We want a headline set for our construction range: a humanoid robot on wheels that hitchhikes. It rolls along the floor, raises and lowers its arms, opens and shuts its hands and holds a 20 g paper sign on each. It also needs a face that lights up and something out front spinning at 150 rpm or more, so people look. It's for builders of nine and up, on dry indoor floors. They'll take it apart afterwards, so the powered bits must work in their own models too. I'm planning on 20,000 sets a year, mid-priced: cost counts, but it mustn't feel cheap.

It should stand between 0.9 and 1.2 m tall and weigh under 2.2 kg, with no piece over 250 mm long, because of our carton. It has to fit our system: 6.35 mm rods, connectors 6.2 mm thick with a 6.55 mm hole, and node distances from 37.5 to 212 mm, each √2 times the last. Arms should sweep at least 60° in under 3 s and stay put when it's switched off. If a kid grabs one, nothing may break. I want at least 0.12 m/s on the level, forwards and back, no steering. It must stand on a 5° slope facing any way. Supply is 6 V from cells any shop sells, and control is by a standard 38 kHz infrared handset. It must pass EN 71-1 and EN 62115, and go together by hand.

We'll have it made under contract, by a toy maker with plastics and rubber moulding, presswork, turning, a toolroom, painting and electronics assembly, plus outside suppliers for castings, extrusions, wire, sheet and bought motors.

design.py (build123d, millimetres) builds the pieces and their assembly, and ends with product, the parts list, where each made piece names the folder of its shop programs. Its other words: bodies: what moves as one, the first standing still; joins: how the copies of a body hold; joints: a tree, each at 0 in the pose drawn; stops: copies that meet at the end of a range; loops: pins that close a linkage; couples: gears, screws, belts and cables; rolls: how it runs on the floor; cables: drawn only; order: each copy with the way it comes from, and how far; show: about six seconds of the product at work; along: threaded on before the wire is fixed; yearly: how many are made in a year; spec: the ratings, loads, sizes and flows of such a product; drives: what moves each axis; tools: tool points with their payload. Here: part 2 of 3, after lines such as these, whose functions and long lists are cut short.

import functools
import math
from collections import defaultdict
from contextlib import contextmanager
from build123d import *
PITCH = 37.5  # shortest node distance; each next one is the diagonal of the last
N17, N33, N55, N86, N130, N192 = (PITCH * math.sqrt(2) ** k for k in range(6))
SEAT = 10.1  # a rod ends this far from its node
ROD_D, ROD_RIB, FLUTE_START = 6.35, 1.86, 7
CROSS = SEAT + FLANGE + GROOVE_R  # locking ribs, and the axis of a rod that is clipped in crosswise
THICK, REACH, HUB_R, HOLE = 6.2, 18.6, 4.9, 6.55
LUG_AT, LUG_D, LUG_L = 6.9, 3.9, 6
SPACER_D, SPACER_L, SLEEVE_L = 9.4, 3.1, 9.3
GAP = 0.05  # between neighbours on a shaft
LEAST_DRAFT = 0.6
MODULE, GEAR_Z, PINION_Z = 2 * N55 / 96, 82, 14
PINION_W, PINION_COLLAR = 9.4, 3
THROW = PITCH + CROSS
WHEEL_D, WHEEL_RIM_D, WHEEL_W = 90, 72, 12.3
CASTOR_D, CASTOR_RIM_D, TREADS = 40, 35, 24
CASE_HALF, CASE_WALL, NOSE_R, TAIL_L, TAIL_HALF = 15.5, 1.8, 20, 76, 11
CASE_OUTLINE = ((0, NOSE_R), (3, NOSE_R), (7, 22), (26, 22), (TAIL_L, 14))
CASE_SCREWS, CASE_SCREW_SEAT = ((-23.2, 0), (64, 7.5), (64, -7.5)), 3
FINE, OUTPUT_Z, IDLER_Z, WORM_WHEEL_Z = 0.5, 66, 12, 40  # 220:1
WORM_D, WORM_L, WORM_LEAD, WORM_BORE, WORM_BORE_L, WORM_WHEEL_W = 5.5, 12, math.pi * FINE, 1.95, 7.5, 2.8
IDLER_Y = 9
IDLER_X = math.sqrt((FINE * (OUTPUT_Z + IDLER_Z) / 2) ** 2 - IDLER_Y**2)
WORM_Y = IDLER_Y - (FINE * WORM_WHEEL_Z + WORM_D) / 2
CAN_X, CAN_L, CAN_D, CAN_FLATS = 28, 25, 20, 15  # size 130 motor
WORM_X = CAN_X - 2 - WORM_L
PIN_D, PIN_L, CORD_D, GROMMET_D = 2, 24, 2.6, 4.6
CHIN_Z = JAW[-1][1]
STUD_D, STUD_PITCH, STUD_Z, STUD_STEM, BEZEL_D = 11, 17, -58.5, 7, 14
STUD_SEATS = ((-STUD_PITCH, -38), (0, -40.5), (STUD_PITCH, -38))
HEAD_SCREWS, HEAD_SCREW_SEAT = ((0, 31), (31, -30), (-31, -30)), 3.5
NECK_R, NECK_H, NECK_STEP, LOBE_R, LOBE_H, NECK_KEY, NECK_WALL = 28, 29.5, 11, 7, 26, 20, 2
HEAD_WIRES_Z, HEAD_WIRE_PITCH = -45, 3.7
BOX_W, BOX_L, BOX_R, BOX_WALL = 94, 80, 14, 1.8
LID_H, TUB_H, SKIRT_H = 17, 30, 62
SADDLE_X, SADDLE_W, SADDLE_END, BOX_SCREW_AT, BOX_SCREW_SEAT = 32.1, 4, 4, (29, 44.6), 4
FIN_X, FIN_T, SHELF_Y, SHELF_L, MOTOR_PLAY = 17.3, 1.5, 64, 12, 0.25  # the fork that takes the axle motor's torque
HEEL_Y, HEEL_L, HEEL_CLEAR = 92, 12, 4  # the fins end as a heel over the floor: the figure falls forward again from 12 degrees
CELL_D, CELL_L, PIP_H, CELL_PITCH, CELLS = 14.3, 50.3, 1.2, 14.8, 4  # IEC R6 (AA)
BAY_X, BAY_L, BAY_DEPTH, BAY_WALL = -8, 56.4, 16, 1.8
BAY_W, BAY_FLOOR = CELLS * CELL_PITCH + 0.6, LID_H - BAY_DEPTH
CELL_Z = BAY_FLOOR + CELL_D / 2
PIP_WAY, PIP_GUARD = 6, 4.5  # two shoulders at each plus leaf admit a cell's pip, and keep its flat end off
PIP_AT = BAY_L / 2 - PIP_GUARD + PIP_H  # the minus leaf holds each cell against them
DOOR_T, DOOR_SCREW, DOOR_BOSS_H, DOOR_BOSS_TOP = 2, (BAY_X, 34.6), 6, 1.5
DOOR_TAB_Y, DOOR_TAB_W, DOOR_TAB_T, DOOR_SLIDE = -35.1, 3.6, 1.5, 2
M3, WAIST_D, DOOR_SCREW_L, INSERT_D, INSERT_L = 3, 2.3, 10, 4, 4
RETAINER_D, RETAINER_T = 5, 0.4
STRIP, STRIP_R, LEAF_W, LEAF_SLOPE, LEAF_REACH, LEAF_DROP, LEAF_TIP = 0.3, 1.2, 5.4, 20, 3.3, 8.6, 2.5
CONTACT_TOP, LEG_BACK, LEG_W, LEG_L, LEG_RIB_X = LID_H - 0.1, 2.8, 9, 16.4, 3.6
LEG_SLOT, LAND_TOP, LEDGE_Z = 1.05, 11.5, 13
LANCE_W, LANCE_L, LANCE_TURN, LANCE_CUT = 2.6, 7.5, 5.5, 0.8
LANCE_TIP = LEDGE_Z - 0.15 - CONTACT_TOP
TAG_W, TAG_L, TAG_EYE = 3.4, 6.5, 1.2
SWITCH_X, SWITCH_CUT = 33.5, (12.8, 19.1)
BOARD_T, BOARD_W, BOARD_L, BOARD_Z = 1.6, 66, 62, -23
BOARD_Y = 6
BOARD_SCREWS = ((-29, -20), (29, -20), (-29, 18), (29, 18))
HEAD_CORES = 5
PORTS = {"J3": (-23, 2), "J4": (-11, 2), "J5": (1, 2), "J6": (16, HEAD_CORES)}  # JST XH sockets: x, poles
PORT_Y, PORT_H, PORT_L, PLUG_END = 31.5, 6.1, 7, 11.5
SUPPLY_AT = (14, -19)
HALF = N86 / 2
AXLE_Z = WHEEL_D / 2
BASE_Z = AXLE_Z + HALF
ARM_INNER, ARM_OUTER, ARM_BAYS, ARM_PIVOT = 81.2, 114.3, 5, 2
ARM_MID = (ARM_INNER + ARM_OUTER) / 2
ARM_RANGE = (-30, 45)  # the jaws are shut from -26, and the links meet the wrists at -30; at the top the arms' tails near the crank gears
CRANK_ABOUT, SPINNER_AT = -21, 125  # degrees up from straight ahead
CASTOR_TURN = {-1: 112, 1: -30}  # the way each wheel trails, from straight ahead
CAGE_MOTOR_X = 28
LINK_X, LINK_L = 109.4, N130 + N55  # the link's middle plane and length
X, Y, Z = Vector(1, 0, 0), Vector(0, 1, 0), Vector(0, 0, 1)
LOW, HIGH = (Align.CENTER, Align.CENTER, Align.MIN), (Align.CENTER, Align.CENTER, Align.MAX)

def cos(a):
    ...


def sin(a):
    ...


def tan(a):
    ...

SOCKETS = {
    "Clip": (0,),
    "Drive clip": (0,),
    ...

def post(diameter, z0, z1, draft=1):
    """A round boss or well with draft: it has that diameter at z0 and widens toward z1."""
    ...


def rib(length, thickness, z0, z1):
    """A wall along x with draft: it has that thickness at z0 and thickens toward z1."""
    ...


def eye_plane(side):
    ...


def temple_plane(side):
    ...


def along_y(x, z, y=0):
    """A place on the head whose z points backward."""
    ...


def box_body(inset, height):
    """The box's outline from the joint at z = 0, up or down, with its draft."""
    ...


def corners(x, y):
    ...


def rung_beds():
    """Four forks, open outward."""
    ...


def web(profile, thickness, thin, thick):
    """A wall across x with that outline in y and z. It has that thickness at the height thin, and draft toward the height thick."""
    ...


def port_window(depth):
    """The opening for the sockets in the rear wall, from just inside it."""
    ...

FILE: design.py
def saddles(way, boss):
    """Half of the four ears by which the shut box hangs between the lowest rungs, each beside a screw boss."""
    with BuildPart() as part:
        with BuildSketch():
            with Locations(*corners(SADDLE_X, (BOX_L / 2 - 1 + HALF + SADDLE_END) / 2)):
                Rectangle(SADDLE_W, HALF + SADDLE_END - BOX_L / 2 + 1)
        extrude(amount=way * 5.2, taper=1.5)
        with BuildSketch():
            with Locations(*corners(*BOX_SCREW_AT)):
                Circle(3.6)
            with Locations(*corners(BOX_SCREW_AT[0], BOX_L / 2 + 1)):
                Rectangle(3, 4.4)
        extrude(amount=way * boss, taper=1.5)
        add(rung_beds(), mode=Mode.SUBTRACT)
    return part.part


def motor_side(y):
    """From the axle's level to the top or the underside of its motor's tail, with the play."""
    (y0, h0), (y1, h1) = CASE_OUTLINE[-2:]
    return h0 + (h1 - h0) * (y - y0) / (y1 - y0) + MOTOR_PLAY


def fin_top():
    """A fin's upper edge behind the box, in y and z: down to the shelf, along it, and on to the heel."""
    shelf, heel = -HALF - motor_side(SHELF_Y), HEEL_CLEAR - BASE_Z
    return [(BOX_L / 2 - 1, -TUB_H), (SHELF_Y, shelf), (SHELF_Y + SHELF_L, shelf - SHELF_L * tan(1)), (HEEL_Y, heel + 6)]


def make_tub():
    """The axle motor floats on its rod between two fins. Its tail lies on a shelf and under the rear wall, which take its torque with 3 to 5 N."""
    heel, over_pegs, front = HEEL_CLEAR - BASE_Z, 9 - HALF, 1.8 - BOX_L / 2
    shelf = fin_top()[1:3]
    fin = [*fin_top(), (HEEL_Y - 0.5, heel + 2), (HEEL_Y - 2.5, heel), (HEEL_Y - HEEL_L, heel), (9, -SKIRT_H), (6, over_pegs), (front + 0.4, over_pegs), (front, 1 - TUB_H), (BOX_L / 2 - 1, 1 - TUB_H)]
    with BuildPart() as part:
        add(box_body(0, -SKIRT_H))
        add(box_body(BOX_WALL, BOX_WALL - TUB_H), mode=Mode.SUBTRACT)
        with BuildSketch(Plane.XY.offset(-SKIRT_H)):
            RectangleRounded(BOX_W - 5.8, BOX_L - 5.8, BOX_R - 2.9)
        extrude(amount=SKIRT_H - TUB_H, taper=LEAST_DRAFT, mode=Mode.SUBTRACT)
        with BuildSketch(Plane.YZ):  # the skirt is cut back over the axle and behind it
            Polygon((-13, -SKIRT_H - 1), (-9, over_pegs), (BOX_L / 2, -TUB_H - 6), (BOX_L / 2, -SKIRT_H - 1), align=None)
        extrude(amount=BOX_W, both=True, mode=Mode.SUBTRACT)
        with Locations((0, BOX_L / 2 - 2, motor_side(BOX_L / 2 - 3) - HALF)):
            Box(2 * FIN_X, 6, SKIRT_H, align=HIGH, mode=Mode.SUBTRACT)
        with Locations((FIN_X, 0), (-FIN_X, 0)):
            add(web(fin, FIN_T, heel, 1 - TUB_H))
        with BuildSketch(Plane.YZ):
            Polygon(*shelf, *[(y, z - BOX_WALL) for y, z in shelf[::-1]], align=None)
        extrude(amount=FIN_X, both=True)
        add(saddles(-1, 9))
        with Locations(*corners(*BOX_SCREW_AT)):
            Cylinder(2.4, 2)
            Cylinder(1.15, 20, mode=Mode.SUBTRACT)
        with Locations(*BOARD_SCREWS):
            add(post(5.2, BOARD_Z, 1 - TUB_H))
        with Locations(*[(x, y, BOARD_Z) for x, y in BOARD_SCREWS]):
            Cylinder(0.87, 5.8, align=HIGH, mode=Mode.SUBTRACT)
        add(port_window(5), mode=Mode.SUBTRACT)
    return part.part


def bay(grow, depth):
    """The cell bay's room below the lid's top, wider by grow."""
    with BuildPart() as part:
        with BuildSketch(Plane.XY.offset(LID_H - depth)):
            with Locations((BAY_X, 0)):
                RectangleRounded(BAY_W + 2 * grow, BAY_L - 0.4 + 2 * grow, 1 + grow)
        extrude(amount=depth, taper=-0.7)
    return part.part


def cell_x(k):
    return BAY_X + (k - (CELLS - 1) / 2) * CELL_PITCH


CONTACTS = (("Cell terminal", 0, -1), ("Cell bridge", 0.5, 1), ("Cell bridge", 1.5, -1), ("Cell bridge", 2.5, 1), ("Cell terminal", 3, -1))


def contact_width(name):
    return LEG_W + CELL_PITCH * (name == "Cell bridge")


def leaves(name):
    return (-CELL_PITCH / 2, CELL_PITCH / 2) if name == "Cell bridge" else (0,)


def bay_end(k, end):
    """A place on an end wall of the bay, with y out through the wall."""
    return Location((cell_x(k), end * BAY_L / 2, 0), (0, 0, 90 - 90 * end))


def contact_rooms():
    """Each contact straddles the bay's end wall: a seat on top of it and a slot behind it."""
    with BuildPart() as part:
        for name, k, end in CONTACTS:
            with Locations(bay_end(k, end)):
                with Locations((0, LEG_BACK + GAP, CONTACT_TOP - STRIP - 0.5)):
                    Box(contact_width(name) + 0.3, LEG_BACK + 1, 2, align=(Align.CENTER, Align.MAX, Align.MIN))
                with Locations((0, LEG_BACK + GAP - LEG_SLOT / 2)):
                    add(rib(contact_width(name) + 0.3, LEG_SLOT, LAND_TOP, LID_H))
    return part.part


def leg_pocket():
    """Behind each leaf the contact's leg stands between a land on the wall and two ribs, and a ledge catches its lance."""
    crest, back, wall, top, lean = LEG_BACK - STRIP - GAP, LEG_BACK + GAP, (BOX_L - BAY_L) / 2 - 1.3, LID_H - 1, tan(LEAST_DRAFT)
    with BuildPart() as part:
        add(web([(1, 0), (crest - LAND_TOP * lean, 0), (crest, LAND_TOP), (1, LAND_TOP)], 1.4, 0, LAND_TOP))
        with Locations((LEG_RIB_X, 0), (-LEG_RIB_X, 0)):
            add(web([(back + LAND_TOP * lean, 0), (back + 2, 0), (wall, 8), (wall, top), (back, top), (back, LAND_TOP)], 1.1, 0, top))
        with Locations((0, back, LEDGE_Z)):
            Box(LEG_W, 1.3, top - LEDGE_Z, align=(Align.CENTER, Align.MIN, Align.MIN))
    return part.part


def pip_guard():
    """The two shoulders at a plus leaf, with a lead-in on top."""
    low, high = BAY_FLOOR - 0.5, LID_H - 1.5
    with BuildPart() as part:
        with Locations(*[(s * (PIP_WAY + 1.5) / 2, 0) for s in (-1, 1)]):
            add(web([(0.5, low), (-PIP_GUARD, low), (0.12 - PIP_GUARD, LAND_TOP), (0.5, high)], 1.2, high, low))
    return part.part


def door_tabs():
    return [(cell_x(k), DOOR_TAB_Y) for k in (0.5, CELLS - 1.5)]


def make_lid():
    plus_ends = [bay_end(k, (-1) ** k) for k in range(CELLS)]
    ends = [bay_end(k, end) for k in range(CELLS) for end in (-1, 1)]
    with BuildPart() as part:
        add(box_body(0, LID_H))
        fillet(part.edges().group_by(Axis.Z)[-1], 3)
        add(box_body(BOX_WALL, LID_H - BOX_WALL), mode=Mode.SUBTRACT)
        add(bay(BAY_WALL, BAY_DEPTH + BAY_WALL))
        add(bay(0, BAY_DEPTH), mode=Mode.SUBTRACT)
        with Locations(*[(cell_x(k + 0.5), 0, BAY_FLOOR - 0.5) for k in range(CELLS - 1)]):  # ribs that part the cells
            add(rib(36, 1.6, 3, 0), rotation=(0, 0, 90))
        with Locations(*ends):
            add(leg_pocket())
        with Locations(*[bay_end(k, end) for name, k, end in CONTACTS if name == "Cell bridge"]):  # a bridge's ledge runs on between its leaves
            with Locations((0, LEG_BACK + GAP, LEDGE_Z)):
                Box(LEG_W, 1.3, LID_H - 1 - LEDGE_Z, align=(Align.CENTER, Align.MIN, Align.MIN))
        with Locations(*plus_ends):
            add(pip_guard())
        for places, size in ((ends, (5, 1.2)), (plus_ends, (1.2, 5))):  # minus and plus, sunk in the floor
            with Locations(*places), Locations((0, -11, BAY_FLOOR)):
                Box(*size, 0.6, mode=Mode.SUBTRACT)
        with Locations((*DOOR_SCREW, LID_H - 1)):  # the insert's block, between two ribs and the wall
            Box(CELL_PITCH - 2 * LEG_RIB_X, 7.1, INSERT_L + 0.5, align=HIGH)
        with Locations(DOOR_SCREW):
            Hole(INSERT_D / 2)
        add(contact_rooms(), mode=Mode.SUBTRACT)
        with Locations(*[(x, y - 0.1, LID_H) for x, y in door_tabs()]):
            Box(DOOR_TAB_W + 0.4, DOOR_TAB_T + DOOR_SLIDE + 0.2, 2 * BOX_WALL, align=(Align.CENTER, Align.MIN, Align.CENTER), mode=Mode.SUBTRACT)
        with Locations((SWITCH_X, 0, LID_H)):
            Box(*SWITCH_CUT, 6, mode=Mode.SUBTRACT)
        add(saddles(1, BOX_SCREW_SEAT + 1.2))
        with Locations(*corners(*BOX_SCREW_AT)):
            Cylinder(2.5, 2.4, mode=Mode.SUBTRACT)
            Hole(1.55)
    return part.part


def make_door():
    """Two tabs slide under the lid's top. The screw stays in the boss by a retaining washer on its waist, and has room there to rise clear of the insert."""
    under = -BOX_WALL - 0.1
    tab = [(4, 0), (4, DOOR_T), (0, DOOR_T), (0, under), (0.8 - DOOR_SLIDE, under), (-DOOR_SLIDE, under - 0.3), (-DOOR_SLIDE, under - DOOR_TAB_T), (DOOR_TAB_T, under - DOOR_TAB_T), (DOOR_TAB_T, 0)]
    with BuildPart() as part:
        with BuildSketch():
            with Locations((BAY_X, 0)):
                RectangleRounded(BAY_W + 4, BAY_L + 8, 4)
            with Locations(DOOR_SCREW):
                SlotOverall(16, 8.8)
        extrude(amount=DOOR_T)
        with BuildSketch(*[Plane.YZ.offset(x) for x, y in door_tabs()]):
            with Locations((DOOR_TAB_Y, 0)):
                Polygon(*tab, align=None)
        extrude(amount=DOOR_TAB_W / 2, both=True)
        with Locations(*[(cell_x(k), 0) for k in range(CELLS)]):  # ribs that keep the cells down
            add(rib(40, 1.2, CELL_Z + CELL_D / 2 + 0.3 - LID_H, 0), rotation=(0, 0, 90))
        with Locations(DOOR_SCREW):
            add(post(8, DOOR_BOSS_H, 0))
            add(post(RETAINER_D + 0.1, DOOR_BOSS_H - DOOR_BOSS_TOP, 0), mode=Mode.SUBTRACT)
            Hole(M3 / 2 + 0.1)
    return part.part


def contact_path():
    """Middle of the strip in y and z: the leg behind the wall, the top, the leaf, and its tip turned back."""
    back, top = LEG_BACK - STRIP / 2, -STRIP / 2
    knee = (-LEAF_REACH, top - LEAF_DROP)
    return [(back, -LEG_L), (back, top), (knee[0] + LEAF_DROP * tan(LEAF_SLOPE), top), knee, (knee[0] + LEAF_TIP * sin(LEAF_SLOPE), knee[1] - LEAF_TIP * cos(LEAF_SLOPE))]


def strip(path, width):
    """Spring strip along a path in y and z."""
    with BuildPart() as part:
        with BuildSketch(Plane.YZ):
            with BuildLine() as line:
                FilletPolyline(*path, radius=STRIP_R + STRIP / 2)
            trace(line.edges(), STRIP)
        extrude(amount=width / 2, both=True)
    return part.part


def contact(name):
    """It is pushed down over the bay's end wall until its lance clicks; each leaf is drawn a little into the cell that it presses."""
    path = contact_path()
    back, root = path[0][0], LANCE_TIP - LANCE_L
    with BuildPart() as part:
        with Locations(*[(x, 0) for x in leaves(name)]):
            add(strip(path, LEAF_W))
        with Locations((0, back, -LEG_L)):
            Box(contact_width(name), STRIP, LEG_L - STRIP_R - 3 * STRIP, align=LOW)
        with Locations((0, back, root - 0.5)):
            Box(LANCE_W + 2 * LANCE_CUT, 1, LANCE_L + 0.5 + LANCE_CUT, align=LOW, mode=Mode.SUBTRACT)
        add(strip([(back, root - 1), (back, root), (back + LANCE_L * sin(LANCE_TURN), root + LANCE_L * cos(LANCE_TURN))], LANCE_W))
        if name == "Cell terminal":  # its solder tag stands clear of the lid
            with BuildSketch(Plane.XZ.offset(-back)):
                with Locations((0, -LEG_L - TAG_L / 2)):
                    Rectangle(TAG_W, TAG_L)
                with Locations((0, TAG_W / 2 - LEG_L - TAG_L)):
                    Circle(TAG_EYE / 2, mode=Mode.SUBTRACT)
            extrude(amount=STRIP / 2, both=True)
    return part.part


def make_cell_terminal():
    return contact("Cell terminal")


def make_cell_bridge():
    return contact("Cell bridge")


def make_main_board():
    with BuildPart() as part:
        with BuildSketch():
            with Locations((0, BOARD_Y)):
                Rectangle(BOARD_W, BOARD_L)
            with Locations(*BOARD_SCREWS):
                Circle(1.2, mode=Mode.SUBTRACT)
        extrude(amount=BOARD_T)
    return part.part


# ================================================================ bought parts
def screw(d, length, head_d, head_h):
    with BuildPart() as part:
        with BuildSketch(Plane.XZ):
            Polygon((0, -length), (0.1 * d, -length), (d / 2, 0.8 * d - length), (d / 2, 0), (head_d / 2, 0), (head_d / 2, 0.58 * head_h), (head_d / 3, head_h), (0, head_h), align=None)
        revolve(axis=Axis.Z)
        with Locations((0, 0, head_h)):
            Box(head_d / 2, 0.2 * d, head_h, mode=Mode.SUBTRACT)
            Box(0.2 * d, head_d / 2, head_h, mode=Mode.SUBTRACT)
    return part.part


def make_case_screw():
    return screw(2.2, 9.5, 4.2, 1.8)


def make_short_screw():
    return screw(2.2, 6.5, 4.2, 1.8)


def make_shell_screw():
    return screw(2.9, 13, 5.5, 2.4)


def make_door_screw():
    """M3 pan head, waisted from the head to the thread."""
    with BuildPart() as part:
        add(screw(WAIST_D, DOOR_SCREW_L - 1, 5.6, 2.4))
        with Locations((0, 0, -DOOR_SCREW_L)):
            Cylinder(M3 / 2, INSERT_L, align=LOW)
        chamfer(part.edges().sort_by(Axis.Z)[0], 0.3)
    return part.part


def make_retainer():
    with BuildPart() as part:
        Cylinder(RETAINER_D / 2, RETAINER_T, align=LOW)
        Hole(WAIST_D / 2 - 0.02)
    return part.part


def make_insert():
    with BuildPart() as part:
        Cylinder(INSERT_D / 2, INSERT_L, align=HIGH)
        Hole(M3 / 2)
    return part.part


def make_pin():
    with BuildPart() as part:
        Cylinder(PIN_D / 2, PIN_L, align=LOW)
        chamfer(part.edges().filter_by(GeomType.CIRCLE), 0.2)
    return part.part


def make_cell():
    with BuildPart() as part:
        Cylinder(CELL_D / 2, CELL_L - PIP_H, align=LOW)
        chamfer(part.edges().filter_by(GeomType.CIRCLE), 0.4)
        Cylinder(2.55, CELL_L, align=LOW)
    return part.part


def make_switch():
    with BuildPart() as part:
        Box(21, 15, 2, align=LOW)
        Box(19, 12.7, 11, align=HIGH)
        with Locations((-3.5, 0), (3.5, 0)):
            Box(0.8, 4.8, 17.1, align=HIGH)
        with BuildSketch(Plane.XZ):
            Polygon((-8.3, 2), (8.3, 2), (8.3, 5.1), (-8.3, 3), align=None)
        extrude(amount=5, both=True)
    return part.part


def port(poles):
    """JST XH socket, mouth toward +y."""
    with BuildPart() as part:
        Box(2.5 * poles + 2.4, PORT_L, PORT_H, align=(Align.CENTER, Align.MIN, Align.MIN))
        with Locations((0, 1.5, 0.9)):
            Box(2.5 * poles + 0.9, PORT_L, 4.3, align=(Align.CENTER, Align.MIN, Align.MIN), mode=Mode.SUBTRACT)
        with Locations((0, 1.5, 5)):
            Box(1.2, PORT_L, 2, align=(Align.CENTER, Align.MIN, Align.MIN), mode=Mode.SUBTRACT)
    return part.part


def plug(poles):
    """JST XH plug with its key, where it sits in the socket."""
    with BuildPart() as part:
        with Locations((0, 1.5, 0.88)):
            Box(2.5 * poles + 0.94, PLUG_END - 1.5, 4.34, align=(Align.CENTER, Align.MIN, Align.MIN))
        with Locations((0, 1.5, 5)):
            Box(1, PLUG_END - 1.5, 1, align=(Align.CENTER, Align.MIN, Align.MIN))
    return part.part


def make_motor_socket():
    return port(2)


def make_head_socket():
    return port(HEAD_CORES)


def make_supply_socket():
    return port(2)


def make_motor_plug():
    return plug(2)


def make_head_plug():
    return plug(HEAD_CORES)


def make_supply_plug():
    return plug(2)


# ================================================================ building with the kit
PLACES, BODIES, JOINS, ORDER = defaultdict(list), defaultdict(list), [], []
NOW = {"body": "frame", "steps": ORDER}
FREE_SOCKETS, FREE_ENDS = {}, {}
RODS = {17: N17, 33: N33, 55: N55, 86: N86, 130: N130, 192: N192}
OUT = 40  # a straight way in or out
SIDES = {-1: "left", 1: "right"}


def toward(angle):
    """A direction in a side plane, that many degrees up from straight ahead."""
    return Vector(0, -cos(angle), sin(angle))


def level(k):
    return BASE_Z + k * N86


def node(side, back, k):
    return Vector(side * HALF, back * HALF, level(k))


def step(copies, path, **more):
    moves = [[round(c, 3) for c in move] for move in path]
    way = {"path": moves} if len(moves) > 1 else {"from": [round(c, 4) for c in path[0].normalized()], "travel": round(path[0].length, 1)}
    NOW["steps"].append({"put": copies, **more, **way})


def put(name, plane, *path):
    """One more copy of a piece; path leads from its place outward."""
    PLACES[name].append(Location(plane))
    copy = f"{name}-{len(PLACES[name])}"
    BODIES[NOW["body"]].append(copy)
    if path:
        step([copy], path)
    return copy


def join(a, b, how="snap"):
    JOINS.append([a, b, how])


@contextmanager
def moving(body):
    before, NOW["body"] = NOW["body"], body
    yield
    NOW["body"] = before


@contextmanager
def aside(group, *path, **more):
    """What is put inside this block is built on the bench and then brought in as one."""
    outer, NOW["steps"] = NOW["steps"], []
    yield
    outer.append({"group": group, "steps": NOW["steps"]})
    NOW["steps"] = outer
    step(["@" + group], path, **more)


def mate(copy, point, own, others):
    """A rod's end and a socket that lie at one point are snapped together."""
    spot = tuple(round(2 * c + 0.123) for c in point)
    if spot in others:
        join(copy, others.pop(spot))
    else:
        own[spot] = copy


def conn(name, at, first, fan, *path):
    """A connector with its first socket along first, and the others turning toward fan."""
    copy = put(name, Plane(at, x_dir=first, z_dir=first.cross(fan)), *path)
    for a in SOCKETS[name.rpartition(" ")[0]]:
        mate(copy, at + (first * cos(a) + fan * sin(a)) * SEAT, FREE_SOCKETS, FREE_ENDS)
    return copy


def bar(colour, a, b, *path, ribs=None):
    """The rod between two nodes."""
    size = min(RODS, key=lambda n: abs(RODS[n] - (b - a).length))
    along = (b - a).normalized()
    copy = put(f"Rod {size} {colour}", Plane((a + b) / 2, x_dir=along, z_dir=ribs or path[0].normalized()), *path)
    for end in (a + along * SEAT, b - along * SEAT):
        mate(copy, end, FREE_ENDS, FREE_SOCKETS)
    return copy


def shaft(colour, span, middle, flute, *path):
    """A rod across the figure, with a flute facing that angle."""
    return bar(colour, middle - X * span / 2, middle + X * span / 2, *path, ribs=toward(flute + 45))


def clip_on(name, carrier, at, body_way, lug_way, *path):
    """A connector clipped crosswise on a rod, its hub toward body_way."""
    copy = conn(name, at + body_way * CROSS, -body_way, lug_way.cross(-body_way), *(path or [body_way * OUT]))
    join(copy, carrier)
    return copy


def spacers(count, at, way, *path, name="Spacer blue"):
    """Spacers threaded on from at along way; gives the point where they end."""
    length = SPACER_L if name == "Spacer blue" else SLEEVE_L
    for _ in range(count):
        put(name, Plane(at + way * length / 2, z_dir=way), *(path or [way * 200]))
        at += way * length
    return at + way * GAP


def disc(name, at, angle, facing, *path):
    """A gear or wheel on a shaft across the figure."""
    return put(name, Plane(at, x_dir=toward(angle), z_dir=X * facing), *path)


def pinion(carrier, at, flute, facing, way):
    copy = disc("Pinion", at, flute + 45, facing, X * way * 200)
    join(copy, carrier)  # its keys click into the flutes behind the rod's end, and carry the torque
    return copy


def meshed(line, angle, count, other, near):
    """Where a tooth of the other wheel stands, near that angle; line points from the first wheel to the other."""
    exact, pitch = line + 180 - (180 - (line - angle) * count) / other, 360 / other
    return exact + pitch * round((near - exact) / pitch)


def pair(at, axis, first_fan, second_fan, path, second="Half slotted grey"):
    """A corner of two slotted connectors: the second slides onto the first along their common axis."""
    a = conn("Half slotted grey", at, axis, first_fan, *path)
    join(a, conn(second, at, -axis, second_fan, -axis * OUT))


def cross_brace(colour, middle, plane_x, plane_y, way):
    for a, b in corners(HALF, HALF):
        bar(colour, middle, middle + plane_x * a + plane_y * b, way * OUT)


JOINTS, STOPS, COUPLES, LOOPS, CABLES, MOTORS = [], [], [], [], [], {}


def hinge(name, on, at, axis=-X, **more):
    JOINTS.append({"name": name, "type": "hinge", "on": on, "moves": name, "at": list(at), "axis": list(axis), **more})


def cable(d, colour, *points):
    CABLES.append({"d": d, "finish": colour + " plastic", "through": [["frame", list(at), list(way.normalized())] for at, way in points]})


def motor_unit(use, colour, output, at, tail, flute, carrier):
    """A corded motor, built aside and pushed onto its output rod."""
    frame = Plane(at, x_dir=toward(tail), z_dir=X)
    spot = lambda x, y, z=0: frame.from_local_coords((x, y, z))
    turned = lambda x, y, angle: Plane(spot(x, y), x_dir=toward(tail - angle), z_dir=X)
    along = frame.x_dir
    hub_angle = tail - flute - 45
    idler_angle = meshed(math.degrees(math.atan2(IDLER_Y, IDLER_X)), hub_angle, OUTPUT_Z, IDLER_Z, 0)
    worm_turn = (IDLER_X - WORM_X) / WORM_LEAD * 360 + WORM_WHEEL_Z * (idler_angle - 270)
    flat = frame.y_dir * cos(worm_turn) - X * sin(worm_turn)
    with aside(use + " motor", X * 200):
        with moving("frame"):
            base = put("Case base " + colour, frame, X * OUT)
            put("Idler pin", Plane(spot(IDLER_X, IDLER_Y, -PIN_L / 2), z_dir=X), X * OUT)
            with aside(use + " worm", X * OUT):
                can = put("Motor can", Plane(spot(CAN_X, WORM_Y), x_dir=along, z_dir=X))
                with moving(use + " rotor"):
                    armature = put("Motor armature", Plane(spot(CAN_X, WORM_Y), x_dir=along, z_dir=flat))
                    step([can, armature], [X * OUT])
                    worm = put("Worm", Plane(spot(WORM_X, WORM_Y), x_dir=flat, z_dir=along), -along * OUT)
                    join(worm, armature, "press")  # the flat carries the torque, the case's rib the thrust
        with moving(use + " idler"):
            idler = put("Idler", turned(IDLER_X, IDLER_Y, idler_angle), X * OUT)
        with moving(output):
            hub = put("Clutch hub", turned(0, 0, hub_angle), X * OUT)
            gear = put("Output gear", turned(0, 0, hub_angle), X * OUT)
            join(hub, carrier)  # keyed as a pinion is
        with moving("frame"):
            put("Cord grommet", Plane(spot(TAIL_L, 0), z_dir=along), X * OUT)
            cover = put("Case cover " + colour, frame, X * OUT)
            for x, y in CASE_SCREWS:
                put("Case screw", Plane(spot(x, y, CASE_SCREW_SEAT), z_dir=X), X * OUT)
    hinge(use + " idler", "frame", spot(IDLER_X, IDLER_Y))
    hinge(use + " rotor", "frame", spot(CAN_X, WORM_Y), along)
    COUPLES.append({"follows": use + " idler", "drive": output, "ratio": -OUTPUT_Z / IDLER_Z, "between": [idler, gear]})
    COUPLES.append({"follows": use + " rotor", "drive": use + " idler", "ratio": WORM_WHEEL_Z, "between": [worm, idler]})
    for s, wire in ((1, "red"), (-1, "black")):
        cable(1, wire, (spot(CAN_X + CAN_L + 4, WORM_Y + s * 7.2), along - frame.y_dir * s * 2), (spot(64, s * 0.6), along), (spot(TAIL_L - 4, s * 0.6), along))
    MOTORS[use] = {"by": [can, armature], "case": {-1: base, 1: cover}, "cord": (spot(TAIL_L - 4, 0), along), "clear": (spot(TAIL_L + 12, 0), along)}


# ================================================================ base
AXLE = Vector(0, 0, AXLE_Z)
BOX = Vector(0, 0, BASE_Z)
FACE = THICK / 2 + GAP  # from a connector's middle to its neighbour
SIDE_OUT = HALF + THICK / 2 + 0.15


def deck(z, up, upright):
    """A square of the foot, braced through a black hub. The upright half of each rear corner takes the side rod's moment edgewise."""
    front = lambda s: Vector(s * HALF, -HALF - N86, z)
    rear = lambda s: Vector(s * HALF, -HALF, z)
    middle, way = Vector(0, -N86, z), Z * up * 30
    conn("Eight-way black", middle, X, Y, way)
    for s in SIDES:
        conn("Three-way dark", front(s), Y, X * -s, way)
        bar("grey", front(s), rear(s), way)
        standing = conn(upright, rear(s), -Y, Z, X * s * OUT)
        if up > 0:  # the tower's lowest side rung slides in with it
            with aside(SIDES[s] + " sill", Y * OUT):
                join(standing, conn("Half slotted grey", rear(s), Y, X * -s, way))
                bar("grey", rear(s), node(s, 1, 0), way)
        else:
            join(standing, conn("Half slotted grey", rear(s), Y, X * -s, Y * OUT))
    cross_brace("blue", middle, X, Y, Z * up * 0.75)
    bar("grey", front(-1), front(1), way)
    bar("grey", rear(-1), rear(1), way)


def control_box():
    """A unit that is wired, shut and tried on the bench. It is lowered behind the front rung and pushed onto it."""
    on_box = lambda x, y, z: BOX + Vector(x, y, z)
    upright = Plane(on_box(SUPPLY_AT[0], SUPPLY_AT[1] + PORT_H / 2, BOARD_Z + BOARD_T), x_dir=X, z_dir=-Y)
    with aside("control box", Y * (SADDLE_END + ROD_D / 2 + 0.3), Z * 130):
        put("Tub", Plane(BOX), Z * OUT)
        with aside("main board", -Y * 1, Z * OUT):
            board = put("Main board", Plane(on_box(0, 0, BOARD_Z)), Z * OUT)
            sockets = {ref: put("Head socket" if poles > 2 else "Motor socket", Plane(on_box(x, PORT_Y, BOARD_Z + BOARD_T)), Z * OUT) for ref, (x, poles) in PORTS.items()}
            sockets["J1"] = put("Supply socket", upright, Z * OUT)
            for socket in sockets.values():
                join(socket, board, "solder")
        for x, y in BOARD_SCREWS:
            put("Short screw", Plane(on_box(x, y, BOARD_Z + BOARD_T)), Z * OUT)
        join(put("Supply plug", upright, Z * OUT), sockets["J1"], "press")  # on the lid's lead, while the lid lies beside the tub
        with aside("lid", Z * 60):
            lid = put("Lid", Plane(BOX), Z * OUT)
            join(put("Door insert", Plane(on_box(*DOOR_SCREW, LID_H)), Z * OUT), lid, "press")
            for name, k, end in CONTACTS:
                join(put(name, Plane(on_box(cell_x(k), end * BAY_L / 2, CONTACT_TOP), x_dir=X * end, z_dir=Z), Z * OUT), lid)
            join(put("Switch", Plane(on_box(SWITCH_X, 0, LID_H), x_dir=Y, z_dir=Z), Z * OUT), lid)
        for x, y in corners(*BOX_SCREW_AT):
            put("Shell screw", Plane(on_box(x, y, BOX_SCREW_SEAT + 1.2)), Z * OUT)
        for k in range(CELLS):
            way = Y * (-1) ** k
            put("Cell", Plane(on_box(cell_x(k), 0, CELL_Z) + way * (PIP_AT - CELL_L), z_dir=way), Z * OUT)
        with aside("door", Y * DOOR_SLIDE, Z * OUT):
            put("Cell door", Plane(on_box(0, 0, LID_H)), Z * OUT)
            washer = put("Door washer", Plane(on_box(*DOOR_SCREW, LID_H + GAP)), -Z * OUT)
        join(put("Door screw", Plane(on_box(*DOOR_SCREW, LID_H + DOOR_BOSS_H)), Z * OUT), washer, "press")  # its thread winds through the washer, which then grips the waist
    bar("grey", node(-1, 1, 0), node(1, 1, 0), Y * OUT)  # the rear rung snaps into its forks, and shuts it in
    for ref, (x, poles) in PORTS.items():
        join(put("Head plug" if poles > 2 else "Motor plug", Plane(on_box(x, PORT_Y, BOARD_Z + BOARD_T)), Y * OUT), sockets[ref], "press")  # held by its contacts and detent


def rear_axle():
    # Its motor hangs under the control box: the tail is laid on the shelf, and the axle swung up
    hinge("rear axle", "frame", AXLE)
    swing = {"at": list(BOX + Vector(0, *fin_top()[1])), "axis": list(X), "angle": 30}
    with aside("rear axle", toward(-40) * 20, -Z * 60, turn=swing), moving("rear axle"):
        axle = shaft("grey", N192, AXLE, 0, Z * OUT)
        motor_unit("axle", "black", "rear axle", AXLE, 180, 0, axle)
    for s in SIDES:
        out = X * s
        conn("Five-way light", AXLE + out * HALF, -Y, Z, out * 60)
        for back in (-1, 1):
            bar("blue", AXLE + out * HALF, node(s, back, 0), out * 60)
        with moving("rear axle"):
            at = spacers(3, AXLE + out * SIDE_OUT, out) + out * WHEEL_W / 2
            with aside(SIDES[s] + " wheel", out * 60):
                hub = disc("Rear hub", at, 90 + s * 45, s, out * OUT)
                join(disc("Rear tyre", at, 0, s, out * OUT), hub, "press")  # stretched over the crowned rim
            join(hub, axle)  # keyed as a pinion is; the trim, a spacer and the end clip take up its float
            at += out * (WHEEL_W / 2 + FACE)
            with aside(SIDES[s] + " wheel trim", out * OUT):
                conn("Eight-way black", at, Y, Z, out * OUT)
                for way in (Z, -Z):
                    bar("black", at, at + way * PITCH, out * OUT)
                    conn("Drive clip grey", at + way * PITCH, -way, out.cross(way), out * OUT)
            spacers(1, at + out * FACE, out)
            conn("Clip light", AXLE + out * N192 / 2, -out, Z, Y * OUT)


def castor(s):
    """A post through both decks; its fork carries the wheel a little behind and beside it."""
    name, trail = SIDES[s] + " castor", Vector(sin(CASTOR_TURN[s]), -cos(CASTOR_TURN[s]), 0)
    axis = trail.cross(Z) * -s
    fork = Vector(s * HALF, -HALF - N86, CASTOR_D / 2 + CROSS * sin(45))
    socket, on_post = (trail - Z).normalized(), lambda z: Vector(fork.X, fork.Y, z)
    centre = fork + socket * CROSS + axis * (THICK + 0.25)
    hinge(name, "frame", fork, Z)
    hinge(name + " wheel", name, centre, axis)
    with moving(name):
        at = on_post(BASE_Z - PITCH + THICK / 2 + 0.05)
        at = spacers(3, at, Z, X * s * OUT, name="Sleeve silver")
        spacers(1, at, Z, X * s * OUT)
        with aside(name, -Z * 120):
            holder = conn("Four-way grey", fork, Z, trail, axis * OUT)
            pivot = bar("grey", fork, fork + Z * N86, axis * OUT, ribs=(X + Y).normalized())
            spacers(3, on_post(fork.Z + REACH + GAP), Z)
            end = centre + axis * (CROSS + 1.9)  # the wheel runs in the rod's end groove, not at its middle, so that it stays on
            axle = bar("silver", end - axis * N33, end, socket * OUT, ribs=trail)
            join(axle, holder)
            with aside(name + " wheel", axis * OUT), moving(name + " wheel"):
                hub = put("Castor hub", Plane(centre, z_dir=axis), axis * OUT)
                join(put("Castor tyre", Plane(centre, z_dir=axis), axis * OUT), hub, "press")  # stretched on
            join(hub, axle)
        clip_on("Clip grey", pivot, on_post(BASE_Z + THICK + 0.2), X if s < 0 else Y, Z)


def base():
    deck(BASE_Z, 1, "Full slotted blue")
    for s in SIDES:
        side = conn("Half slotted grey", node(s, 1, 0), Z, -Y, X * s * OUT)
        join(side, conn("Half slotted grey", node(s, 1, 0), -Z, X * -s, -Z * OUT))
    control_box()
    with aside("lower deck", -Z * OUT):
        deck(BASE_Z - PITCH, -1, "Half slotted grey")
    for s in SIDES:
        bar("black", node(s, -1, 0) - Z * PITCH, node(s, -1, 0), X * s * OUT)
    rear_axle()
    for s in SIDES:
        castor(s)


# ================================================================ tower
def uprights(k, colour):
    for s in SIDES:
        for back in (-1, 1):
            way = Y if (k, back) == (6, 1) else X * s
            bar(colour, node(s, back, k - 1), node(s, back, k), way * OUT)

def storey(k):
    """Four uprights, four corners, four rungs and the bracing of the bay below them."""
    colour = "tan" if k > 2 else "grey"
    uprights(k, "tan" if k > 1 else "grey")
    for s in SIDES:
        for back in (-1, 1):
            at = node(s, back, k)
            if (k, back) == (5, 1):  # its outward socket holds the crank's stub
                pair(at, -Z, -Y, X, [X * s * OUT], "Full slotted blue")
            else:
                pair(at, -Z, X * -s, Y * -back, [Y * back * OUT], "Full slotted blue" if back < 0 and k in (1, 2, 3) else "Half slotted grey")
    for s in SIDES:
        bar(colour, node(s, -1, k), node(s, 1, k), X * s * OUT)
        if k == 3:
            middle = Vector(s * HALF, 0, level(k - 0.5))
            cross_brace("navy", middle, Y, Z, X * s)
            conn("Eight-way white", middle, Y, Z, X * s * OUT)
        elif k < 6:
            high = 1 if k in (2, 5) or (k == 4 and s < 0) else -1
            bar("green", node(s, high, k), node(s, -high, k - 1), X * s * OUT)
    for back in (-1, 1):
        if (k, back) != (5, -1):
            bar(colour, node(-1, back, k), node(1, back, k), Y * back * OUT)
        if 1 < k < 6 or (k, back) == (1, 1):
            high = back * (1 if k % 2 else -1)
            bar("green", node(high, back, k), node(-high, back, k - 1), Y * back * OUT)


# ================================================================ chest
SHOULDER, CRANK, CHEST = Vector(0, HALF, level(6)), Vector(0, HALF, level(5)), Vector(0, 0, level(5.5))
CHEST_FLUTE = meshed(-45, 90, GEAR_Z, PINION_Z, 45) - 45
CRANK_AT = meshed(-135, CHEST_FLUTE + 45, PINION_Z, GEAR_Z, CRANK_ABOUT)
BESIDE_MOTOR = CASE_HALF + FACE
GEARS = {}


def chest():
    hubs = {}
    hinge("chest shaft", "frame", CHEST)
    with aside("chest drive", -Y * 120):
        with moving("chest shaft"):
            drive = shaft("grey", N192, CHEST, CHEST_FLUTE, Z * OUT)
        motor_unit("chest", "blue", "chest shaft", CHEST, -90, CHEST_FLUTE, drive)
        for s in SIDES:
            at = CHEST + X * s * BESIDE_MOTOR
            join(conn("Eight-way white", at, Y, Z, X * s * 200), MOTORS["chest"]["case"][s], "press")  # tapered pegs in its windows; the spacers keep it on
            bar("blue", at, at + toward(-45) * N55, X * s * 200)
        for s in SIDES:
            conn("Clip light", CHEST + X * s * BESIDE_MOTOR + toward(-45) * N55, toward(135), toward(45), X * s * OUT)
        bar("tan", node(-1, -1, 5), node(1, -1, 5), X * 120, ribs=Z)
        for s in SIDES:
            with moving("chest shaft"):
                at = spacers(4, CHEST + X * s * (BESIDE_MOTOR + FACE), X * s)
                GEARS["shoulder pinion", s] = pinion(drive, at + X * s * (PINION_COLLAR + PINION_W / 2), CHEST_FLUTE, -s, s)
            guard = put("Inner guard black", Plane(CHEST + X * s * (2 * HALF - SIDE_OUT), x_dir=toward(135), z_dir=X * -s), X * s * 200)
            hubs[s] = conn("Eight-way white", CHEST + X * s * HALF, Y, Z, X * s * 200)
            join(guard, hubs[s], "press")  # tapered pegs in its windows, as on the motor
    uprights(6, "tan")
    # The rigid rod winds up 3.5 degrees under a level arm. With the give and play of the clips that is about 11, and half of it at the top:
    # the gears are meshed two teeth high, and the controller ends the lift one tooth early. Here the shoulder is stiff
    hinge("shoulder", "frame", SHOULDER, range=list(ARM_RANGE))
    with aside("shoulder shaft", toward(135) * 150), moving("shoulder"):
        axle = shaft("grey", N192, SHOULDER, 90, Z * OUT)
        for s in SIDES:
            at = spacers(11, SHOULDER, X * s)
            clip_on("Drive clip grey", axle, at + X * s * FACE, Z, X * s)
            at += X * s * (3 * FACE)
            GEARS["shoulder gear", s] = disc("Crown gear black", at, 90, -s, X * s * 200)
            spacers(1, at + X * s * FACE, X * s)
    COUPLES.append({"follows": "chest shaft", "drive": "shoulder", "ratio": -GEAR_Z / PINION_Z, "between": [GEARS["shoulder pinion", 1], GEARS["shoulder gear", 1]]})
    fronts = []
    for s in SIDES:
        conn("Eight-way white", node(s, 1, 6), Y, Z, X * s * 60)
        fronts.append(conn("Five-way light", node(s, -1, 6), Z, Y, X * s * OUT))
        bar("tan", node(s, -1, 6), node(s, 1, 6), X * s * 60)
        cross_brace("blue", CHEST + X * s * HALF, Y, Z, X * s * 1.5)
    orange = shaft("orange", N130, node(0, -1, 6) + toward(135) * CROSS, 135, toward(135) * 20, Z * 100)
    for front in fronts:
        join(orange, front)
    storey(7)
    for s in SIDES:
        bar("red", node(s, -1, 7), node(s, 1, 6), X * s * 60)
        guard = put("Outer guard black", Plane(CHEST + X * s * SIDE_OUT, x_dir=toward(-135), z_dir=X * s), X * s * 200)
        join(guard, hubs[s], "press")
        with moving("chest shaft"):
            at = spacers(5, CHEST + X * s * (SIDE_OUT + SPACER_L), X * s)
            GEARS["crank pinion", s] = pinion(drive, at + X * s * PINION_W / 2, CHEST_FLUTE, s, s)
    return axle


# ================================================================ arms
WRIST = SHOULDER - Y * (ARM_BAYS - ARM_PIVOT) * N55
CRANK_PIN = CRANK + toward(CRANK_AT) * THROW
ARM_KEY = ARM_INNER - 2 * FACE


def jaw_angle():
    """The jaw's slope at which the link just reaches from the crank pin to the jaw's cross rod."""
    ahead, up = N55 - CROSS * cos(45), CROSS * sin(45)
    radius, to_pin = math.hypot(ahead, up), CRANK_PIN - WRIST
    opening = math.degrees(math.acos((to_pin.length**2 + radius**2 - LINK_L**2) / (2 * to_pin.length * radius)))
    return math.degrees(math.atan2(to_pin.Z, -to_pin.Y) - math.atan2(up, ahead)) + opening


JAW_AT = jaw_angle()
JAW_NODE = WRIST + toward(JAW_AT) * N55
JAW_ROD = JAW_NODE + toward(JAW_AT + 135) * CROSS


def arm_node(x, bay, top):
    return SHOULDER + Vector(x, (ARM_PIVOT - bay) * N55, top * N55)


def truss(x, colour, way, holders):
    """One side of an arm: a ladder of five bays. Its connectors are noted in holders, for the cross rods."""
    for bay in range(ARM_BAYS + 1):
        for top, inward in ((0, Z), (1, -Z)):
            at = arm_node(x, bay, top)
            kind = "Three-way dark" if bay == 0 else "Eight-way white" if bay == ARM_BAYS else "Five-way light"
            if bay:
                bar(colour, arm_node(x, bay - 1, top), at, way * OUT)
            holders[bay, top].append(conn(kind, at, -Y, inward, way * OUT))
            if top == 0 and bay == 0:
                bar(colour, at, at + Z * N55, way * OUT)
        if bay:
            bar(colour, arm_node(x, bay, 0), arm_node(x, bay, 1), way * OUT)


def hand(s, colour, wrist):
    """Three stiff fingers above, and a jaw of two below."""
    out, name = X * s, SIDES[s] + " jaw"
    middle = out * ARM_MID
    beside = ARM_MID - ARM_KEY
    top = WRIST + Z * N55 + middle
    clip_on("Clip grey", wrist, top + out * beside, Z, out)
    for e in (-1, 1):
        spacers(1, top + X * e * (beside + FACE), X * e, X * e * OUT)
    knuckles = []
    for e in (-1, 0, 1):
        root = top + X * e * (beside + 2 * FACE + SPACER_L)
        clip_on("Straight dark", wrist, root, -Y, X)
        knuckle = root - Y * THROW
        bar("silver", root - Y * CROSS, knuckle, X * 12, Z * OUT)
        knuckles.append(conn("Four-way grey", knuckle, Y, -Z, X * 12, -Y * OUT))
        bar("silver", knuckle, knuckle + toward(-45) * N33, X * 12, toward(-45) * OUT)
    tie = shaft("tan" if s < 0 else "grey", N86, top - Y * THROW - Z * CROSS, 90, -Z * 15, out * 100)
    for knuckle in knuckles:
        join(tie, knuckle)
    hinge(name, "shoulder", WRIST + middle)
    with moving(name):
        along, roots = toward(JAW_AT), {e: WRIST + middle + out * e * (beside + 0.1) for e in (-1, 1)}
        keeper = lambda e: roots[e] + out * e * (2 * FACE + SPACER_L)

        def finger(root):
            conn("Clip light", root, along, toward(JAW_AT + 90), out * 100)
            bar(colour, root, root + along * N55, out * OUT)

        with aside(name + " pin", -out * 70):
            pin = shaft("tan", N86, WRIST + middle, JAW_AT, Z * OUT)
            clip_on("Drive clip grey", pin, keeper(-1), along, out)
            spacers(1, roots[-1] - out * FACE, -out, out * 100)
            finger(roots[-1])
        finger(roots[1])
        spacers(1, roots[1] + out * FACE, out, out * OUT)
        clip_on("Clip grey", pin, keeper(1), along, out)
        tips = []
        for e in (-1, 1):
            at = JAW_NODE + middle + X * e * (beside + 0.1)
            tips.append(conn("Three-way dark", at, toward(JAW_AT + 90), toward(JAW_AT + 180), X * e * OUT))
            bar(colour, at, at + toward(JAW_AT + 90) * N55, X * e * OUT)
        with aside(name + " rod", toward(JAW_AT + 135) * 30, out * 100):
            tie = shaft("tan", N86, JAW_ROD + middle, JAW_AT + 135, Z * OUT)
            with moving(SIDES[s] + " link"):
                back = (CRANK_PIN - JAW_ROD).normalized()
                conn("Clip grey", JAW_ROD + out * LINK_X, back, X.cross(back), out * 60)
        for tip in tips:
            join(tie, tip)


def arm(s, axle):
    out, colour = X * s, "navy" if s < 0 else "blue"
    with moving("shoulder"):
        spacers(5, SHOULDER + out * SIDE_OUT, out)
        wrist = shaft("tan", N86, WRIST + Z * N55 + out * ARM_MID, 90, Z * OUT)
        # Their lugs key both rods to the inner truss; the shoulder's clip points to the rear, clear of the cross rod
        for kind, carrier, at, way in (("Arm clip orange", axle, SHOULDER, Y), ("Drive clip grey", wrist, WRIST + Z * N55, Z)):
            clip_on(kind, carrier, at + out * ARM_KEY, way, out)
        holders = defaultdict(list)
        with aside(SIDES[s] + " inner truss", out * 80):
            truss(s * ARM_INNER, colour, out, holders)
        spacers(1, SHOULDER + out * (ARM_INNER + FACE), out)
        conn("Clip light", SHOULDER + out * N192 / 2, -out, Y, -Z * 20, out * 60)
        with aside(SIDES[s] + " outer truss", out * OUT):
            truss(s * ARM_OUTER, colour, out, holders)
        for bay in range(1, ARM_BAYS):
            for top, angle in ((0, 45), (1, -45)):
                tie = shaft(colour, N55, arm_node(s * ARM_MID, bay, top) + toward(angle) * CROSS, angle, toward(angle) * 20, out * 80)
                for holder in holders[bay, top]:
                    join(tie, holder)
        hand(s, colour, wrist)
    return holders[ARM_BAYS, 0][-1]


def crank(s):
    """A gear and a built-up arm on a stub; their pin works the jaw through a link."""
    out, name, throw = X * s, SIDES[s] + " crank", toward(CRANK_AT)
    stub = bar("silver", node(s, 1, 5), node(s, 1, 5) + out * N55, Y * OUT, ribs=toward(45))
    hinge(name, "frame", CRANK + out * ARM_INNER)
    with moving(name):
        at = spacers(1, node(s, 1, 5) + out * (REACH + 0.15), out) + out * THICK / 2
        gear = disc("Crown gear black", at, CRANK_AT, s, out * 60)
        at = spacers(2, spacers(1, at + out * FACE, out, name="Sleeve silver"), out) + out * THICK / 2
        end = CRANK_PIN + out * (LINK_X + FACE + 0.1 + REACH)
        pin = shaft("silver", N55, end - out * N55 / 2, CRANK_AT, out * OUT)
        join(pin, conn("Straight dark", at + throw * PITCH, throw, X.cross(throw), -throw * 10, out * OUT))
        conn("Clip dark", at, throw, X.cross(throw), out * OUT)
        bar("black", at, at + throw * PITCH, out * OUT)
        spacers(1, at + throw * THROW + out * FACE, out)
    clip_on("Clip grey", stub, at + out * (THICK + 0.2), Y, X)
    COUPLES.append({"follows": name, "drive": "chest shaft", "ratio": -PINION_Z / GEAR_Z, "between": [gear, GEARS["crank pinion", s]]})
    return end


def link(s, pin_end, wrist):
    out, name = X * s, SIDES[s] + " link"
    rear, ahead = CRANK_PIN + out * LINK_X, (JAW_ROD - CRANK_PIN).normalized()
    hinge(name, SIDES[s] + " crank", rear)
    with moving(name):
        conn("Clip dark", rear, ahead, X.cross(ahead), out * OUT)
        bar("tan", rear, rear + ahead * N130, out * OUT)
        knee = conn("Straight dark", rear + ahead * N130, ahead, X.cross(ahead), out * OUT)
        bar("navy", rear + ahead * N130, rear + ahead * LINK_L, -out * 10, X.cross(ahead) * OUT)
    with moving(SIDES[s] + " crank"):
        conn("Clip grey", pin_end, -out, Y, Z * -OUT)
    STOPS.append({"joint": "shoulder", "at": ARM_RANGE[0], "between": [knee, wrist]})
    LOOPS.append({"between": [name, SIDES[s] + " jaw"], "at": list(JAW_ROD + out * LINK_X), "axis": list(X)})


# ================================================================ cage with the yellow gear
YELLOW, SPINNER = Vector(0, -2 * N86, level(2.5)), node(0, -5, 3)
SPINNER_FLUTE = SPINNER_AT - 90
YELLOW_AT = meshed(-135, SPINNER_FLUTE + 45, PINION_Z, GEAR_Z, 0)


def cage():
    for s in SIDES:
        out = X * s * OUT
        bar("green", node(s, -1, 2), node(s, -3, 3), out)
        for k in (2, 3):
            bar("tan", node(s, -1, k), node(s, -3, k), out)
        conn("Five-way light", node(s, -3, 2), Y, Z, out)
        side = conn("Half slotted grey", node(s, -3, 3), Y, -Z, out)
        join(side, conn("Half slotted grey", node(s, -3, 3), -Y, X * -s, -Y * OUT))
        bar("tan", node(s, -3, 2), node(s, -3, 3), out)
        bar("tan", node(s, -3, 2), node(s, -5, 2), out)
        side = conn("Half slotted grey", node(s, -5, 2), Z, Y, out)
        join(side, conn("Half slotted grey", node(s, -5, 2), -Z, X * -s, -Z * OUT))
    bar("tan", node(-1, -5, 2), node(1, -5, 2), -Y * OUT)
    hinge("yellow gear", "frame", YELLOW)
    with aside("cage drive", Z * 15, toward(45) * 150):
        with moving("yellow gear"):
            drive = shaft("tan", N130, YELLOW, YELLOW_AT, Z * OUT)
        motor_unit("cage", "red", "yellow gear", YELLOW + X * CAGE_MOTOR_X, -135, YELLOW_AT, drive)
        holder = YELLOW + X * (CAGE_MOTOR_X - BESIDE_MOTOR)
        join(conn("Eight-way white", holder, Y, Z, -X * 200), MOTORS["cage"]["case"][-1], "press")  # on its pegs, as in the chest
        for way, colour in ((toward(135), "tan"), (-Z, "green")):
            bar(colour, holder, holder + way * N55, -X * 200)
        conn("Clip green", holder - Z * N55, Z, Y, -X * OUT)
        conn("Four-way green", holder + toward(135) * N55, toward(-45), toward(-135), -X * OUT)
        bar("tan", node(-1, -3, 3), node(1, -3, 3), X * 120, ribs=Z)
        with moving("yellow gear"):
            spacers(2, YELLOW + X * (CAGE_MOTOR_X + CASE_HALF + GAP), X)
            at = spacers(9, holder - X * FACE, -X) - X * THICK / 2
            gear = disc("Crown gear yellow", at, YELLOW_AT, -1, -X * 200)
            clip_on("Drive clip grey", drive, at - X * 2 * FACE, toward(YELLOW_AT), X, -X * (LUG_L + 0.5), toward(YELLOW_AT) * 10, -X * OUT)
            spacers(5, at - X * 3 * FACE, -X)
        for s in SIDES:
            conn("Eight-way white", YELLOW + X * s * HALF, Y, Z, X * s * OUT)
    hinge("spinner", "frame", SPINNER)
    with aside("spinner", toward(45) * 100), moving("spinner"):
        axle = shaft("grey", N130, SPINNER, SPINNER_FLUTE, Z * OUT)
        first = toward(SPINNER_AT - 135)
        conn("Four-way green", SPINNER, first, toward(SPINNER_AT - 45), X * 100)
        for way in (first, toward(SPINNER_AT)):
            bar("black", SPINNER, SPINNER + way * PITCH, X * 100)
            conn("Straight tan", SPINNER + way * PITCH, way, X.cross(way), X * OUT)
        spacers(15, SPINNER + X * (FACE + 0.1), X)
        clip_on("Drive clip grey", axle, SPINNER - X * 2 * FACE, toward(SPINNER_FLUTE), X, -X * (LUG_L + 0.5), toward(SPINNER_FLUTE) * OUT)
        at = spacers(4, SPINNER - X * 3 * FACE, -X)
        small = pinion(axle, at - X * (PINION_COLLAR + PINION_W / 2), SPINNER_FLUTE, 1, -1)
        spacers(5, at - X * (PINION_COLLAR + PINION_W), -X)
    COUPLES.append({"follows": "spinner", "drive": "yellow gear", "ratio": -GEAR_Z / PINION_Z, "between": [small, gear]})
    for s in SIDES:
        out = X * s * OUT
        bar("tan", node(s, -3, 3), node(s, -5, 3), Z * OUT)
        conn("Three-way dark", node(s, -5, 3), Y, -Z, out)
        bar("tan", node(s, -5, 2), node(s, -5, 3), out)
        cross_brace("blue", YELLOW + X * s * HALF, Y, Z, X * s)
        with moving("yellow gear"):
            conn("Clip light", YELLOW + X * s * N130 / 2, X * -s, toward(135), toward(45) * OUT)
        with moving("spinner"):
            conn("Clip grey", SPINNER + X * s * N130 / 2, X * -s, toward(45), toward(135) * OUT)


# ================================================================ shoulder frame, neck and head
COLLAR = Vector(0, 0, level(7.5))
NECK = COLLAR + Z * (REACH + GAP)
HEAD = NECK + Z * (NECK_H - CHIN_Z + GAP)


def head():
    posts, diagonals = [], [Vector(s, back, 0).normalized() for s, back in corners(1, 1)]
    for outward in diagonals:
        corner, inner, across = COLLAR + outward * N55, COLLAR + outward * PITCH, Z.cross(outward)
        bar("silver", corner - Z * N33, corner, X * math.copysign(OUT, outward.X))
        conn("Three-way dark", corner, -Z, -outward, across * 20)
        bar("black", corner, inner, across * 20)
        upright = conn("Half slotted grey", inner, outward, Z, across * 10, Z * OUT)
        posts.append(bar("silver", inner, inner + Z * N33, across * 20, ribs=(across + outward).normalized()))
        join(upright, conn("Full slotted blue", inner, -outward, across, -outward * 21, Z * 80))
    for outward in diagonals:
        bar("black", COLLAR + outward * PITCH, COLLAR, -Z * OUT)
    conn("Eight-way black", COLLAR, X, Y, Z * 80)
    in_head = lambda plane: Plane(plane.origin + HEAD, x_dir=plane.x_dir, z_dir=plane.z_dir)
    with aside("head", Z * 60):
        face = put("Face shell", Plane(HEAD), Y * OUT)
        for s in SIDES:
            join(put("Eye lens", in_head(eye_plane(s)), eye_plane(s).z_dir * OUT), face, "glue")
            put("Temple lens", in_head(temple_plane(s)), Y * OUT)
        for x, y in STUD_SEATS:
            join(put("Mouth stud", Plane(HEAD + Vector(x, y, STUD_Z), z_dir=-Y), -Y * OUT), face, "glue")
        put("Head board", Plane(HEAD, x_dir=X, z_dir=-Y), Y * OUT)
        neck = put("Neck", Plane(NECK), Y * 80)
        put("Back shell", Plane(HEAD), Y * 80)
        for x, z in HEAD_SCREWS:
            put("Shell screw", in_head(along_y(x, z, HEAD_SCREW_SEAT)), Y * 80)
    for rod_copy in posts:
        join(neck, rod_copy)


base()
for storey_number in range(1, 6):
    storey(storey_number)
cage()
shoulder_shaft = chest()
for arm_side in SIDES:
    crank_pin_end = crank(arm_side)
    link(arm_side, crank_pin_end, arm(arm_side, shoulder_shaft))
head()

# Supply: four AA cells, 6 V, 1 A running and 2.4 A at the most, through the rocker switch in the lid (master switch and stop: it cuts
# everything), the lid's plug in socket J1, a 1.5 A resettable fuse and a MOSFET against a reversed lead. A regulator gives the controller 3.3 V, 10 mA.
# Each motor, 0.3 A, has a DRV8847 bridge, with dead time, that limits it to 0.75 A, and a shunt that the controller reads: a motor that draws over
# 0.4 A for half a second (jammed, or slipping its clutch) is switched off.
# Axle motor: U3, socket J3, a two-core cord from under the box. The controller ramps it over half a second.
# Chest motor: U3, socket J4, a two-core cord down the tower. The arms are run slowly down until the current rises to 0.3 A on their stop, at switch-on and
# after every stroke, and are parked there; the lift is counted from the stop, by the motor's speed as the cells' volts and its current give it.
# Cage motor: U4, socket J5, a two-core cord over the tower's front rung and down inside the tower.
# Head lamps, sounder, and the infrared receiver behind the right eye, 6 V 0.13 A: socket J6, a five-core cable through the neck, past
# the collar's hub and down the tower. Nothing moves until a standard 38 kHz handset commands it, and a drive stops when its key is let go
# There are no brakes or encoders: the worms hold. No cable crosses a moving joint.
V = Vector


def to_port(ref):
    """The last stretch of a cord, into its plug at the rear of the box."""
    plug_end = BOX + V(PORTS[ref][0], PORT_Y + PLUG_END, BOARD_Z + BOARD_T + 3)
    return (plug_end + Y * 8, -Y), (plug_end, -Y)


def from_motor(use):
    return MOTORS[use]["cord"], MOTORS[use]["clear"]


def wiring():
    down = -Z
    cable(4, "black", (HEAD + V(0, 2.1, HEAD_WIRES_Z), V(0, 0.2, -1)), (HEAD + V(0, 4.6, -60), down), (NECK + V(0, 0, NECK_H - 1), V(0, -0.3, -1)), (NECK + V(1.5, -14, 8), V(0.1, -1, -1)),
          (COLLAR + V(3, -23, 0), down), (V(7, -24, 805), down), (V(11, -28, 720), down), (V(11, -29, 660), down), (V(14, -12, 560), down), (V(22, -10, 391), down), (V(18, -10, 324), V(-0.2, 0, -1)),
          (V(12, 0, 250), V(0, 0.3, -1)), (V(16, 53, 140), V(0, 1, -1)), (V(16, 72, 102), down), *to_port("J6"))
    cable(CORD_D, "black", *from_motor("chest"), (V(11, 0, 540), V(0.2, 0, -1)), (V(24, 0, 470), V(0.25, 0, -1)), (V(42, 0, 400), V(0.1, 0, -1)), (V(41, 4, 310), V(-0.3, 0, -1)),
          (V(5, 18, 235), V(-0.4, 0.3, -1)), (V(-11, 53, 178), V(0, 1, -1)), (V(-11, 72, 105), down), *to_port("J4"))
    cable(CORD_D, "black", *from_motor("cage"), (V(26, -120, 297), V(0, 1, 0.5)), (V(20, -53, 325), V(-0.1, 1, 0.15)), (V(10, -28, 296), V(-0.2, 0, -1)), (V(-2, -14, 235), V(0, 0.8, -1)),
          (V(1, 53, 172), V(0, 1, -1)), (V(1, 72, 105), down), *to_port("J5"))
    cable(CORD_D, "black", *from_motor("axle"), (V(-12, 106, 62), V(-1, 0, 1.3)), (V(-23, 85, 79.6), -Y), *to_port("J3"))
    # In the lid: the plus terminal to the rocker, and about 110 mm of lead from the rocker and the minus terminal to the supply plug
    tag = lambda k: (BOX + V(cell_x(k), -BAY_L / 2 - LEG_BACK + STRIP, CONTACT_TOP - LEG_L - TAG_L + TAG_W / 2), Y)
    rocker = lambda n: BOX + V(SWITCH_X, n * 3.5, LID_H - 17)
    pole = lambda n: (BOX + V(SUPPLY_AT[0] + n * 1.25, SUPPLY_AT[1], BOARD_Z + BOARD_T + PLUG_END), down)
    cable(1.4, "red", tag(CELLS - 1), (BOX + V(26, -20, -6.5), V(1, 1, 0)), (rocker(-1), Z))
    cable(1.4, "red", (rocker(1), down), (BOX + V(26, 16, -7), V(-1, 1, 0)), (BOX + V(0, 24, -6), -X), (BOX + V(-14, 8, -5), -Y), (BOX + V(7, -14, -4.5), V(1, -0.7, 0)), pole(1))
    cable(1.4, "black", tag(0), (BOX + V(-32, 4, -5), Y), (BOX + V(-24, 16, -5), X), (BOX + V(-17, 2, -5), -Y), (BOX + V(4, -17, -4.5), V(1, -0.3, 0)), pole(-1))


wiring()

COLOURS = {
    "tan": "#b99a6c", "grey": "#7d807f", "dark": "#585b5c", "light": "#c3c1bb", "white": "#eeede8", "black": "#1d1f20", "silver": "#a7abb1", "green": "#6fa486",
    "red": "#8c2338", "orange": "#f0862e", "navy": "#2f4478", "blue": "#6a8fb8", "yellow": "#f2c21e",
}
ACETAL = "acetal (POM)"


def moulded(folder, material, finish, **more):
    return {"folder": folder, "material": material, "finish": finish, **more}


PIECES = {
    "Spacer blue": moulded("spacer", ACETAL, "#45c4de plastic"),
    "Rod 192 grey": moulded("rod_192", "PBT-GF30", COLOURS["grey"] + " plastic"),
    "Pinion": moulded("pinion", ACETAL, "#2c3b73 plastic"),
    "Rear hub": moulded("rear_hub", ACETAL, "#2a2c2d plastic"),
    "Rear tyre": moulded("rear_tyre", "rubber NR", "black rubber"),
    "Castor hub": moulded("castor_hub", ACETAL, "#8b8e92 plastic"),
    "Castor tyre": moulded("castor_tyre", "rubber NR", "black rubber"),
    **{f"Case {half} {colour}": moulded("case_" + half, "ABS", tint + " plastic") for half in ("base", "cover") for colour, tint in (("blue", "#0f3550"), ("red", "#7d1a38"), ("black", "#1d1f20"))},
    "Worm": moulded("worm", ACETAL, "white plastic"),
    "Idler": moulded("idler", "PA6", "#e6dfc8 plastic"),
    "Output gear": moulded("output_gear", ACETAL, "white plastic"),
    "Clutch hub": moulded("clutch_hub", ACETAL, "#c3c1bb plastic"),
    "Face shell": moulded("face_shell", "ABS", "#12668c paint"),  # both shells are metallised under a blue lacquer
    "Back shell": moulded("back_shell", "ABS", "#12668c paint"),
    "Eye lens": moulded("eye", "PC", "#8fd024 plastic"),  # lenses and studs are tinted, and let the lamps shine through
    "Temple lens": moulded("temple", "PC", "#a9de4a plastic"),
    "Mouth stud": moulded("stud", "PC", "#b3203a plastic"),
    "Neck": moulded("neck", "ABS", "#1d1f20 plastic"),
    "Tub": moulded("tub", "ABS", "#1d1f20 plastic"),
    "Lid": moulded("lid", "ABS", "#1d1f20 plastic"),
    "Cell door": moulded("door", "ABS", "#1d1f20 plastic"),
    "Cell terminal": moulded("cell_terminal", "stainless spring steel 301", "nickel", flexible=True),
    "Cell bridge": moulded("cell_bridge", "stainless spring steel 301", "nickel", flexible=True),
    "Main board": moulded("main_board", "FR4", "green plastic"),
    "Head board": moulded("head_board", "FR4", "green plastic"),
    "Motor can": {"bought": "brushed DC motor size 130 with flatted shaft, 6 V 1.8 W, 1.1 mNm at 7100 rpm", "finish": "zinc steel", "material": "steel", "grams": 16},
    "Motor armature": {"bought": "brushed DC motor size 130 with flatted shaft, 6 V 1.8 W, 1.1 mNm at 7100 rpm", "finish": "steel", "material": "steel", "grams": 0.8},
    "Cord grommet": {"bought": "strain relief grommet for 2.6 mm cord", "finish": "black rubber", "material": "rubber", "grams": 0.3},
